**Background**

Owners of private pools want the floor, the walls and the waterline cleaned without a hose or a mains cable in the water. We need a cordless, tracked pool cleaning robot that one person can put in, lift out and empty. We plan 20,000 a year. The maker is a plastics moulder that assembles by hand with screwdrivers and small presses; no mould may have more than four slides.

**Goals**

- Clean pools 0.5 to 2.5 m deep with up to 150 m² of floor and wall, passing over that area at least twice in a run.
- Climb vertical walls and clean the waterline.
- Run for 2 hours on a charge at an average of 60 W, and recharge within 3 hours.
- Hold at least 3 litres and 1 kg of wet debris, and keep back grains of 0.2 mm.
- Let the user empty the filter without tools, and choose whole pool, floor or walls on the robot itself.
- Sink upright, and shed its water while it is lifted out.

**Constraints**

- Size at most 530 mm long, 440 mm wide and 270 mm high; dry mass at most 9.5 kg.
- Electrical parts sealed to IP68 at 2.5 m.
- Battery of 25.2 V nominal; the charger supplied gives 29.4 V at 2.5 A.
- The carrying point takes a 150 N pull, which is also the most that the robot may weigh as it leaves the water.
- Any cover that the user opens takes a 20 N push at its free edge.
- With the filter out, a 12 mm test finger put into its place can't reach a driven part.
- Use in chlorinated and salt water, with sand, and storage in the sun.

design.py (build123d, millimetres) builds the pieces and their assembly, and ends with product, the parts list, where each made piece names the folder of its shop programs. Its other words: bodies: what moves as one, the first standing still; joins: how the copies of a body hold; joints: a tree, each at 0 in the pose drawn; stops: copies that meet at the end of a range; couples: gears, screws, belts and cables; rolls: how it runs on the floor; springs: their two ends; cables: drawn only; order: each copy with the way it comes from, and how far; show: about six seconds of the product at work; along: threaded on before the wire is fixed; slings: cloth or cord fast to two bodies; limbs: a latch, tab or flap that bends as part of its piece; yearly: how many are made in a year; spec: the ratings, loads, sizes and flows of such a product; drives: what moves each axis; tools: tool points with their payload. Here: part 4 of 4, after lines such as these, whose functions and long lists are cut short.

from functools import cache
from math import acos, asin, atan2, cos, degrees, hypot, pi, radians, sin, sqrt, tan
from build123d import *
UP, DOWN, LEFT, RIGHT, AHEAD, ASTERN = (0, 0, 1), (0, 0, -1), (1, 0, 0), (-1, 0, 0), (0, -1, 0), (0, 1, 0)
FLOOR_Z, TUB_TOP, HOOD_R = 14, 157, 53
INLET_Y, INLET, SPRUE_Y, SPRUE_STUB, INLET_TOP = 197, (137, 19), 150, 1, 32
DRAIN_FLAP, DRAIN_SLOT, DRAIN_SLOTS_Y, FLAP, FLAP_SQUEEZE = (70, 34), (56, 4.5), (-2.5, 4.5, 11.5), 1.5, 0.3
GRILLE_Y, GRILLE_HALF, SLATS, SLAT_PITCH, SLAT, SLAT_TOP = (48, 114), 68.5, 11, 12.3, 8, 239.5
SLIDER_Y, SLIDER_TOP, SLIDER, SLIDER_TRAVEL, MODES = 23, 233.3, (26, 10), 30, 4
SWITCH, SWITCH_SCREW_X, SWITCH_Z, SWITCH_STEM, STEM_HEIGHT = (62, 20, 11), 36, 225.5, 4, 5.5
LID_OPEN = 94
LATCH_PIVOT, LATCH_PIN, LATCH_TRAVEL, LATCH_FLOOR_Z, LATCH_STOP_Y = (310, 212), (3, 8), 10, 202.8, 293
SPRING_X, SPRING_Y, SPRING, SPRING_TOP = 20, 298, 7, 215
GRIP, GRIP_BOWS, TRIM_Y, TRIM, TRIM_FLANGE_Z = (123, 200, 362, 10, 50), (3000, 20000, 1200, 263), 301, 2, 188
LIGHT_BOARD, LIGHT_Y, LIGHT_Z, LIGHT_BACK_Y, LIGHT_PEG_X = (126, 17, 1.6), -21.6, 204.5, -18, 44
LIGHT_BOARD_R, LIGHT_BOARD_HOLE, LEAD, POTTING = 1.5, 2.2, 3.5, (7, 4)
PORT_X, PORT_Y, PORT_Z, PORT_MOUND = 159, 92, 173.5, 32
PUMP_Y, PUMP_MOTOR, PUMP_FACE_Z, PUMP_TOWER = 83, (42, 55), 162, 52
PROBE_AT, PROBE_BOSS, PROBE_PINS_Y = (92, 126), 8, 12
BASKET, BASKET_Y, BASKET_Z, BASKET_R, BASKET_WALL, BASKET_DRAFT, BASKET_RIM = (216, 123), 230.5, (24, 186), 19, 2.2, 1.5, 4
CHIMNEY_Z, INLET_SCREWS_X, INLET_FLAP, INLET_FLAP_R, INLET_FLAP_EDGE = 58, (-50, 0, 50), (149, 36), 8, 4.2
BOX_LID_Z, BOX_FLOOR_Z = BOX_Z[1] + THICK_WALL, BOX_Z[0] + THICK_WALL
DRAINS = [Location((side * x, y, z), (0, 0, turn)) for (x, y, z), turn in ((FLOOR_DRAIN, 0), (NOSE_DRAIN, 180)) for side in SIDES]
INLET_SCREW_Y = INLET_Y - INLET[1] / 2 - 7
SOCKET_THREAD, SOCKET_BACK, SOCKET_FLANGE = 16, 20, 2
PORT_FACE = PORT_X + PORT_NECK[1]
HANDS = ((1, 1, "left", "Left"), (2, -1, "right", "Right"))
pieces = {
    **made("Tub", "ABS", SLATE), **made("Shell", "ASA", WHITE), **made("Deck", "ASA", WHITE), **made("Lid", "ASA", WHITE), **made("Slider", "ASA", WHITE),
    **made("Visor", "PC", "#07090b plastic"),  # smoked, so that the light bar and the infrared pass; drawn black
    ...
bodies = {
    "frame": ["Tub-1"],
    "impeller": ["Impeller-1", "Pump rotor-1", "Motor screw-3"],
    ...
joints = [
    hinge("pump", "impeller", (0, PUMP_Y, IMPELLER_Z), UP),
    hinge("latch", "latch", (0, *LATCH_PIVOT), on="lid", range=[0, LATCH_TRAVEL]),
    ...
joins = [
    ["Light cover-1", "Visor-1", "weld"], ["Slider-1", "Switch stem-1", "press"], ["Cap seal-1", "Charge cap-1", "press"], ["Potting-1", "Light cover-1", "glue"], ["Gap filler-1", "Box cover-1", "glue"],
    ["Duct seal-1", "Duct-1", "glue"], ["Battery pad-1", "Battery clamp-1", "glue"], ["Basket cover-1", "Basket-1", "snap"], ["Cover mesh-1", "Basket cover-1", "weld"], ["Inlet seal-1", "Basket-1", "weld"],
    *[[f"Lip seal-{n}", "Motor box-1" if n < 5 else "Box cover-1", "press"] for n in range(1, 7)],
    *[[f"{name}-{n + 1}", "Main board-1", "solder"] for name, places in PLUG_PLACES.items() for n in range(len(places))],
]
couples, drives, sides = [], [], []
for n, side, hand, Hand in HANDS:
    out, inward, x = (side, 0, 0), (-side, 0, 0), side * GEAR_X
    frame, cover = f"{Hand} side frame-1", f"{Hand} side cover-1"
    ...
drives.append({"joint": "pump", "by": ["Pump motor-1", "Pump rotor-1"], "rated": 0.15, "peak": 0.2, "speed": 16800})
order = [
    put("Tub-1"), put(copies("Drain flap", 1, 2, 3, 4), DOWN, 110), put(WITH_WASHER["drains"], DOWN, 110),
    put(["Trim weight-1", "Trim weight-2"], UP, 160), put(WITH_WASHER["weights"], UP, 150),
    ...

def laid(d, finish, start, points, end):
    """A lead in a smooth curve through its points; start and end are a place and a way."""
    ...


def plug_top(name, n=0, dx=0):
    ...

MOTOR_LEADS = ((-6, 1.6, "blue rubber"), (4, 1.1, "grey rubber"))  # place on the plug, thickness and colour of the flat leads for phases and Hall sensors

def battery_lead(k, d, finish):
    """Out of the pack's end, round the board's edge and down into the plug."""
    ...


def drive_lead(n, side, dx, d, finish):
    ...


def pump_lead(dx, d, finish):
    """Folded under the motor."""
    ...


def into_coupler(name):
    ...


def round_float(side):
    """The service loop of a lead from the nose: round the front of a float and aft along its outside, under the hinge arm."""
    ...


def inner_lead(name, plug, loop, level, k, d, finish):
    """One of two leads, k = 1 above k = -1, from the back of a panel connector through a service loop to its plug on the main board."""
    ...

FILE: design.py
INNER_LOOPS = {"Switch": [(-75, 138), (-36, 138), (-27, 130), (-36, 122), (-50, 121), (-59, 111), (-51, 101), (-35, 96)],
               "Light": [(56, 128), (70, 112), (74, 97), (64, 87), (48, 87), (35, 92)], "Charger": [(86, 127), (84, 114), (72, 107), (52, 111), (41, 120), (38, 128)]}


# Rails:
#   25.2 V, 6 A peak: battery (own protection and thermistor) -> Battery plug J1 (10 A) -> 7.5 A fuse -> main switch -> the three bridges
#   29.4 V, 2.5 A: charger -> Charge socket -> Charger coupler and outlet (4 A) -> Charge plug J2 -> 4 A fuse -> charge switch -> 5 A diode -> main switch -> battery
#   5 V, 0.5 A: step-down converter on the main board, fed through a diode each by battery and charger, for the Hall sensors and the light board; 3.3 V, 0.1 A: regulator, for controller and gyro
# Drivers and inputs:
#   Drive motor-1 and -2, limited to 1.2 A each: three-phase bridges U4 and U5 (1.75 A rms) with shunts, Motor plugs J3 and J4, each with a flat 3-core phase lead and a 5-core Hall lead
#   Pump motor-1, 2.2 A running, 1.4 A on the floor, and limited to 3 A: three-phase bridge U6 (8 A peak) with a shunt, Motor plug J5, with the same two leads
#   Mode switch: Switch coupler and outlet, Switch plug J6; its first place is off, which stops the 5 V converter, so that the main switch cuts all three bridges off the battery
#   Light board, with the status bar and the two 38 kHz wall sensors: Light coupler and outlet, Light plug J7
#   Leak probe: Probe plug J8; the charge switch stays open until the controller finds the probe dry and the pack between 0 and 45 C
#   The pump's current tells water from air, so that the firmware, which isn't part of this design, can stop it in air
cables = [
    *[battery_lead(k, *wire) for k, wire in ((-1, (2.2, "red rubber")), (0, (1.2, "white rubber")), (1, (2.2, "black rubber")))],
    *[drive_lead(n - 1, side, *lead) for n, side, *_ in HANDS for lead in MOTOR_LEADS],
    *[pump_lead(*lead) for lead in MOTOR_LEADS],
    laid(LEAD, "black rubber", ((-20, SLIDER_Y, SWITCH_Z - SWITCH[2]), DOWN), [(-31, 15, 199), *round_float(-1), (-100, 152, 164), (-89, 143, 171)], into_coupler("Switch")),
    laid(LEAD, "black rubber", ((0, LIGHT_Y, LIGHT_Z), ASTERN), [(0, -15, LIGHT_Z), (0, -10, LIGHT_Z), (14, 3, 201), *round_float(1), (90, 156, 164), (62, 146, 174)], into_coupler("Light")),
    laid(LEAD, "black rubber", ((PORT_FACE - SOCKET_BACK, PORT_Y, PORT_Z), RIGHT),
         [(127, 90, 160), (127, 89, 85), (127, 102, 70), (126, 115, 85), (122, 117, 140), (110, 128, 162), (94, 135, 169)], into_coupler("Charger")),
    *[inner_lead(name, f"{name} plug", INNER_LOOPS[name], 103, k, 1.2, finish) for name in ("Switch", "Light") for k, finish in ((1, "red rubber"), (-1, "grey rubber"))],  # flat: supply, and signals
    *[inner_lead("Charger", "Charge plug", INNER_LOOPS["Charger"], 100, k, 1.6, finish) for k, finish in ((1, "red rubber"), (-1, "black rubber"))],
    *[laid(1, finish, ((PROBE_AT[0] + dx, PROBE_AT[1] - 6, BOX_FLOOR_Z + PROBE_BOSS + 1.2), AHEAD), [(93 + dx, 108, 52), (93 + dx, 100, 90), (85, 100, 100 + dx)], plug_top("Probe plug", 0, -dx))
      for dx, finish in ((1.25, "white rubber"), (-1.25, "black rubber"))],
]

product = {
    "name": "Cordless tracked pool cleaner",
    "yearly": 20000,
    "pieces": pieces,
    "bodies": bodies,
    "joins": joins,
    "joints": joints,
    "couples": couples,
    "drives": drives,
    "stops": [
        {"joint": "lid", "at": 0, "between": ["Lid-1", "Shell-1"]}, {"joint": "lid", "at": LID_OPEN, "between": ["Hinge arm-1", "Deck-1"]},
        {"joint": "latch", "at": 0, "between": ["Latch-1", "Lid-1"]}, {"joint": "latch", "at": LATCH_TRAVEL, "between": ["Latch-1", "Lid-1"]},
        {"joint": "mode", "at": 0, "between": ["Switch stem-1", "Mode switch-1"]}, {"joint": "mode", "at": SLIDER_TRAVEL, "between": ["Switch stem-1", "Mode switch-1"]},
        {"joint": "basket", "at": 0, "between": ["Basket-1", "Tub-1"]},
    ],
    "springs": [{"copy": f"Latch spring-{n}", "from": ["lid", [side * SPRING_X, SPRING_Y, LATCH_FLOOR_Z]], "to": ["latch", [side * SPRING_X, SPRING_Y, SPRING_TOP]]} for n, side, *_ in HANDS],
    "slings": [["Tether-1", "frame", "cap"]],
    "rolls": {"along": list(AHEAD), "wheels": [[f"{hand} wheel", f"Front wheel-{n}"] for n, _, hand, _ in HANDS]},
    "tools": [{"on": "Basket-1", "at": [0, BASKET_Y, BASKET_Z[0]], "payload_kg": 1}],
    "limbs": [{"name": "inlet flap", "of": "Inlet flap-1", "box": [[-76, 4, -1], [76, 33, 3]], "at": [0, INLET_SCREW_Y + 4, CHIMNEY_Z + FLAP / 2], "axis": list(LEFT), "range": [0, 60]},
              *[{"name": f"drain flap {n}", "of": f"Drain flap-{n}", "box": [[-36, -5.5, -1], [36, 18, 3]], "at": list((place * Pos(0, -5.5, -FLAP / 2)).position), "axis": list(axis), "range": [0, 15]}
                for n, (place, axis) in enumerate(zip(DRAINS, (RIGHT, RIGHT, LEFT, LEFT)), 1)]],
    "cables": cables,
    "order": order,
    "show": [
        {"move": {"mode": 10}, "seconds": 0.5},
        {"move": {"roll": 400, "pump": 3600}, "seconds": 2, "steady": True},
        {"move": {"roll": 100, "pump": 6300}, "seconds": 1.5, "steady": True},
        {"move": {"latch": LATCH_TRAVEL}, "seconds": 0.4},
        {"move": {"lid": LID_OPEN}, "seconds": 1},
        {"move": {"basket": 150, "latch": 0}, "seconds": 1},
    ],
    "spec": {"size": [395, 475, 250], "grams": 8300, "volts": 25.2, "watts": 60, "ip": 68, "run_hours": 2,
             "flows": [{"of": "water", "bar": 0.03, "in": [0, INLET_Y, FLOOR_Z + 2], "out": [SLAT_PITCH / 2, PUMP_Y, SLAT_TOP - 3], "open": {"inlet flap": 60}}],
             "loads": [{"on": "Handle-1", "newtons": 150, "way": list(ASTERN), "at": [0, GRIP[2] + 8, 208]}]},
}
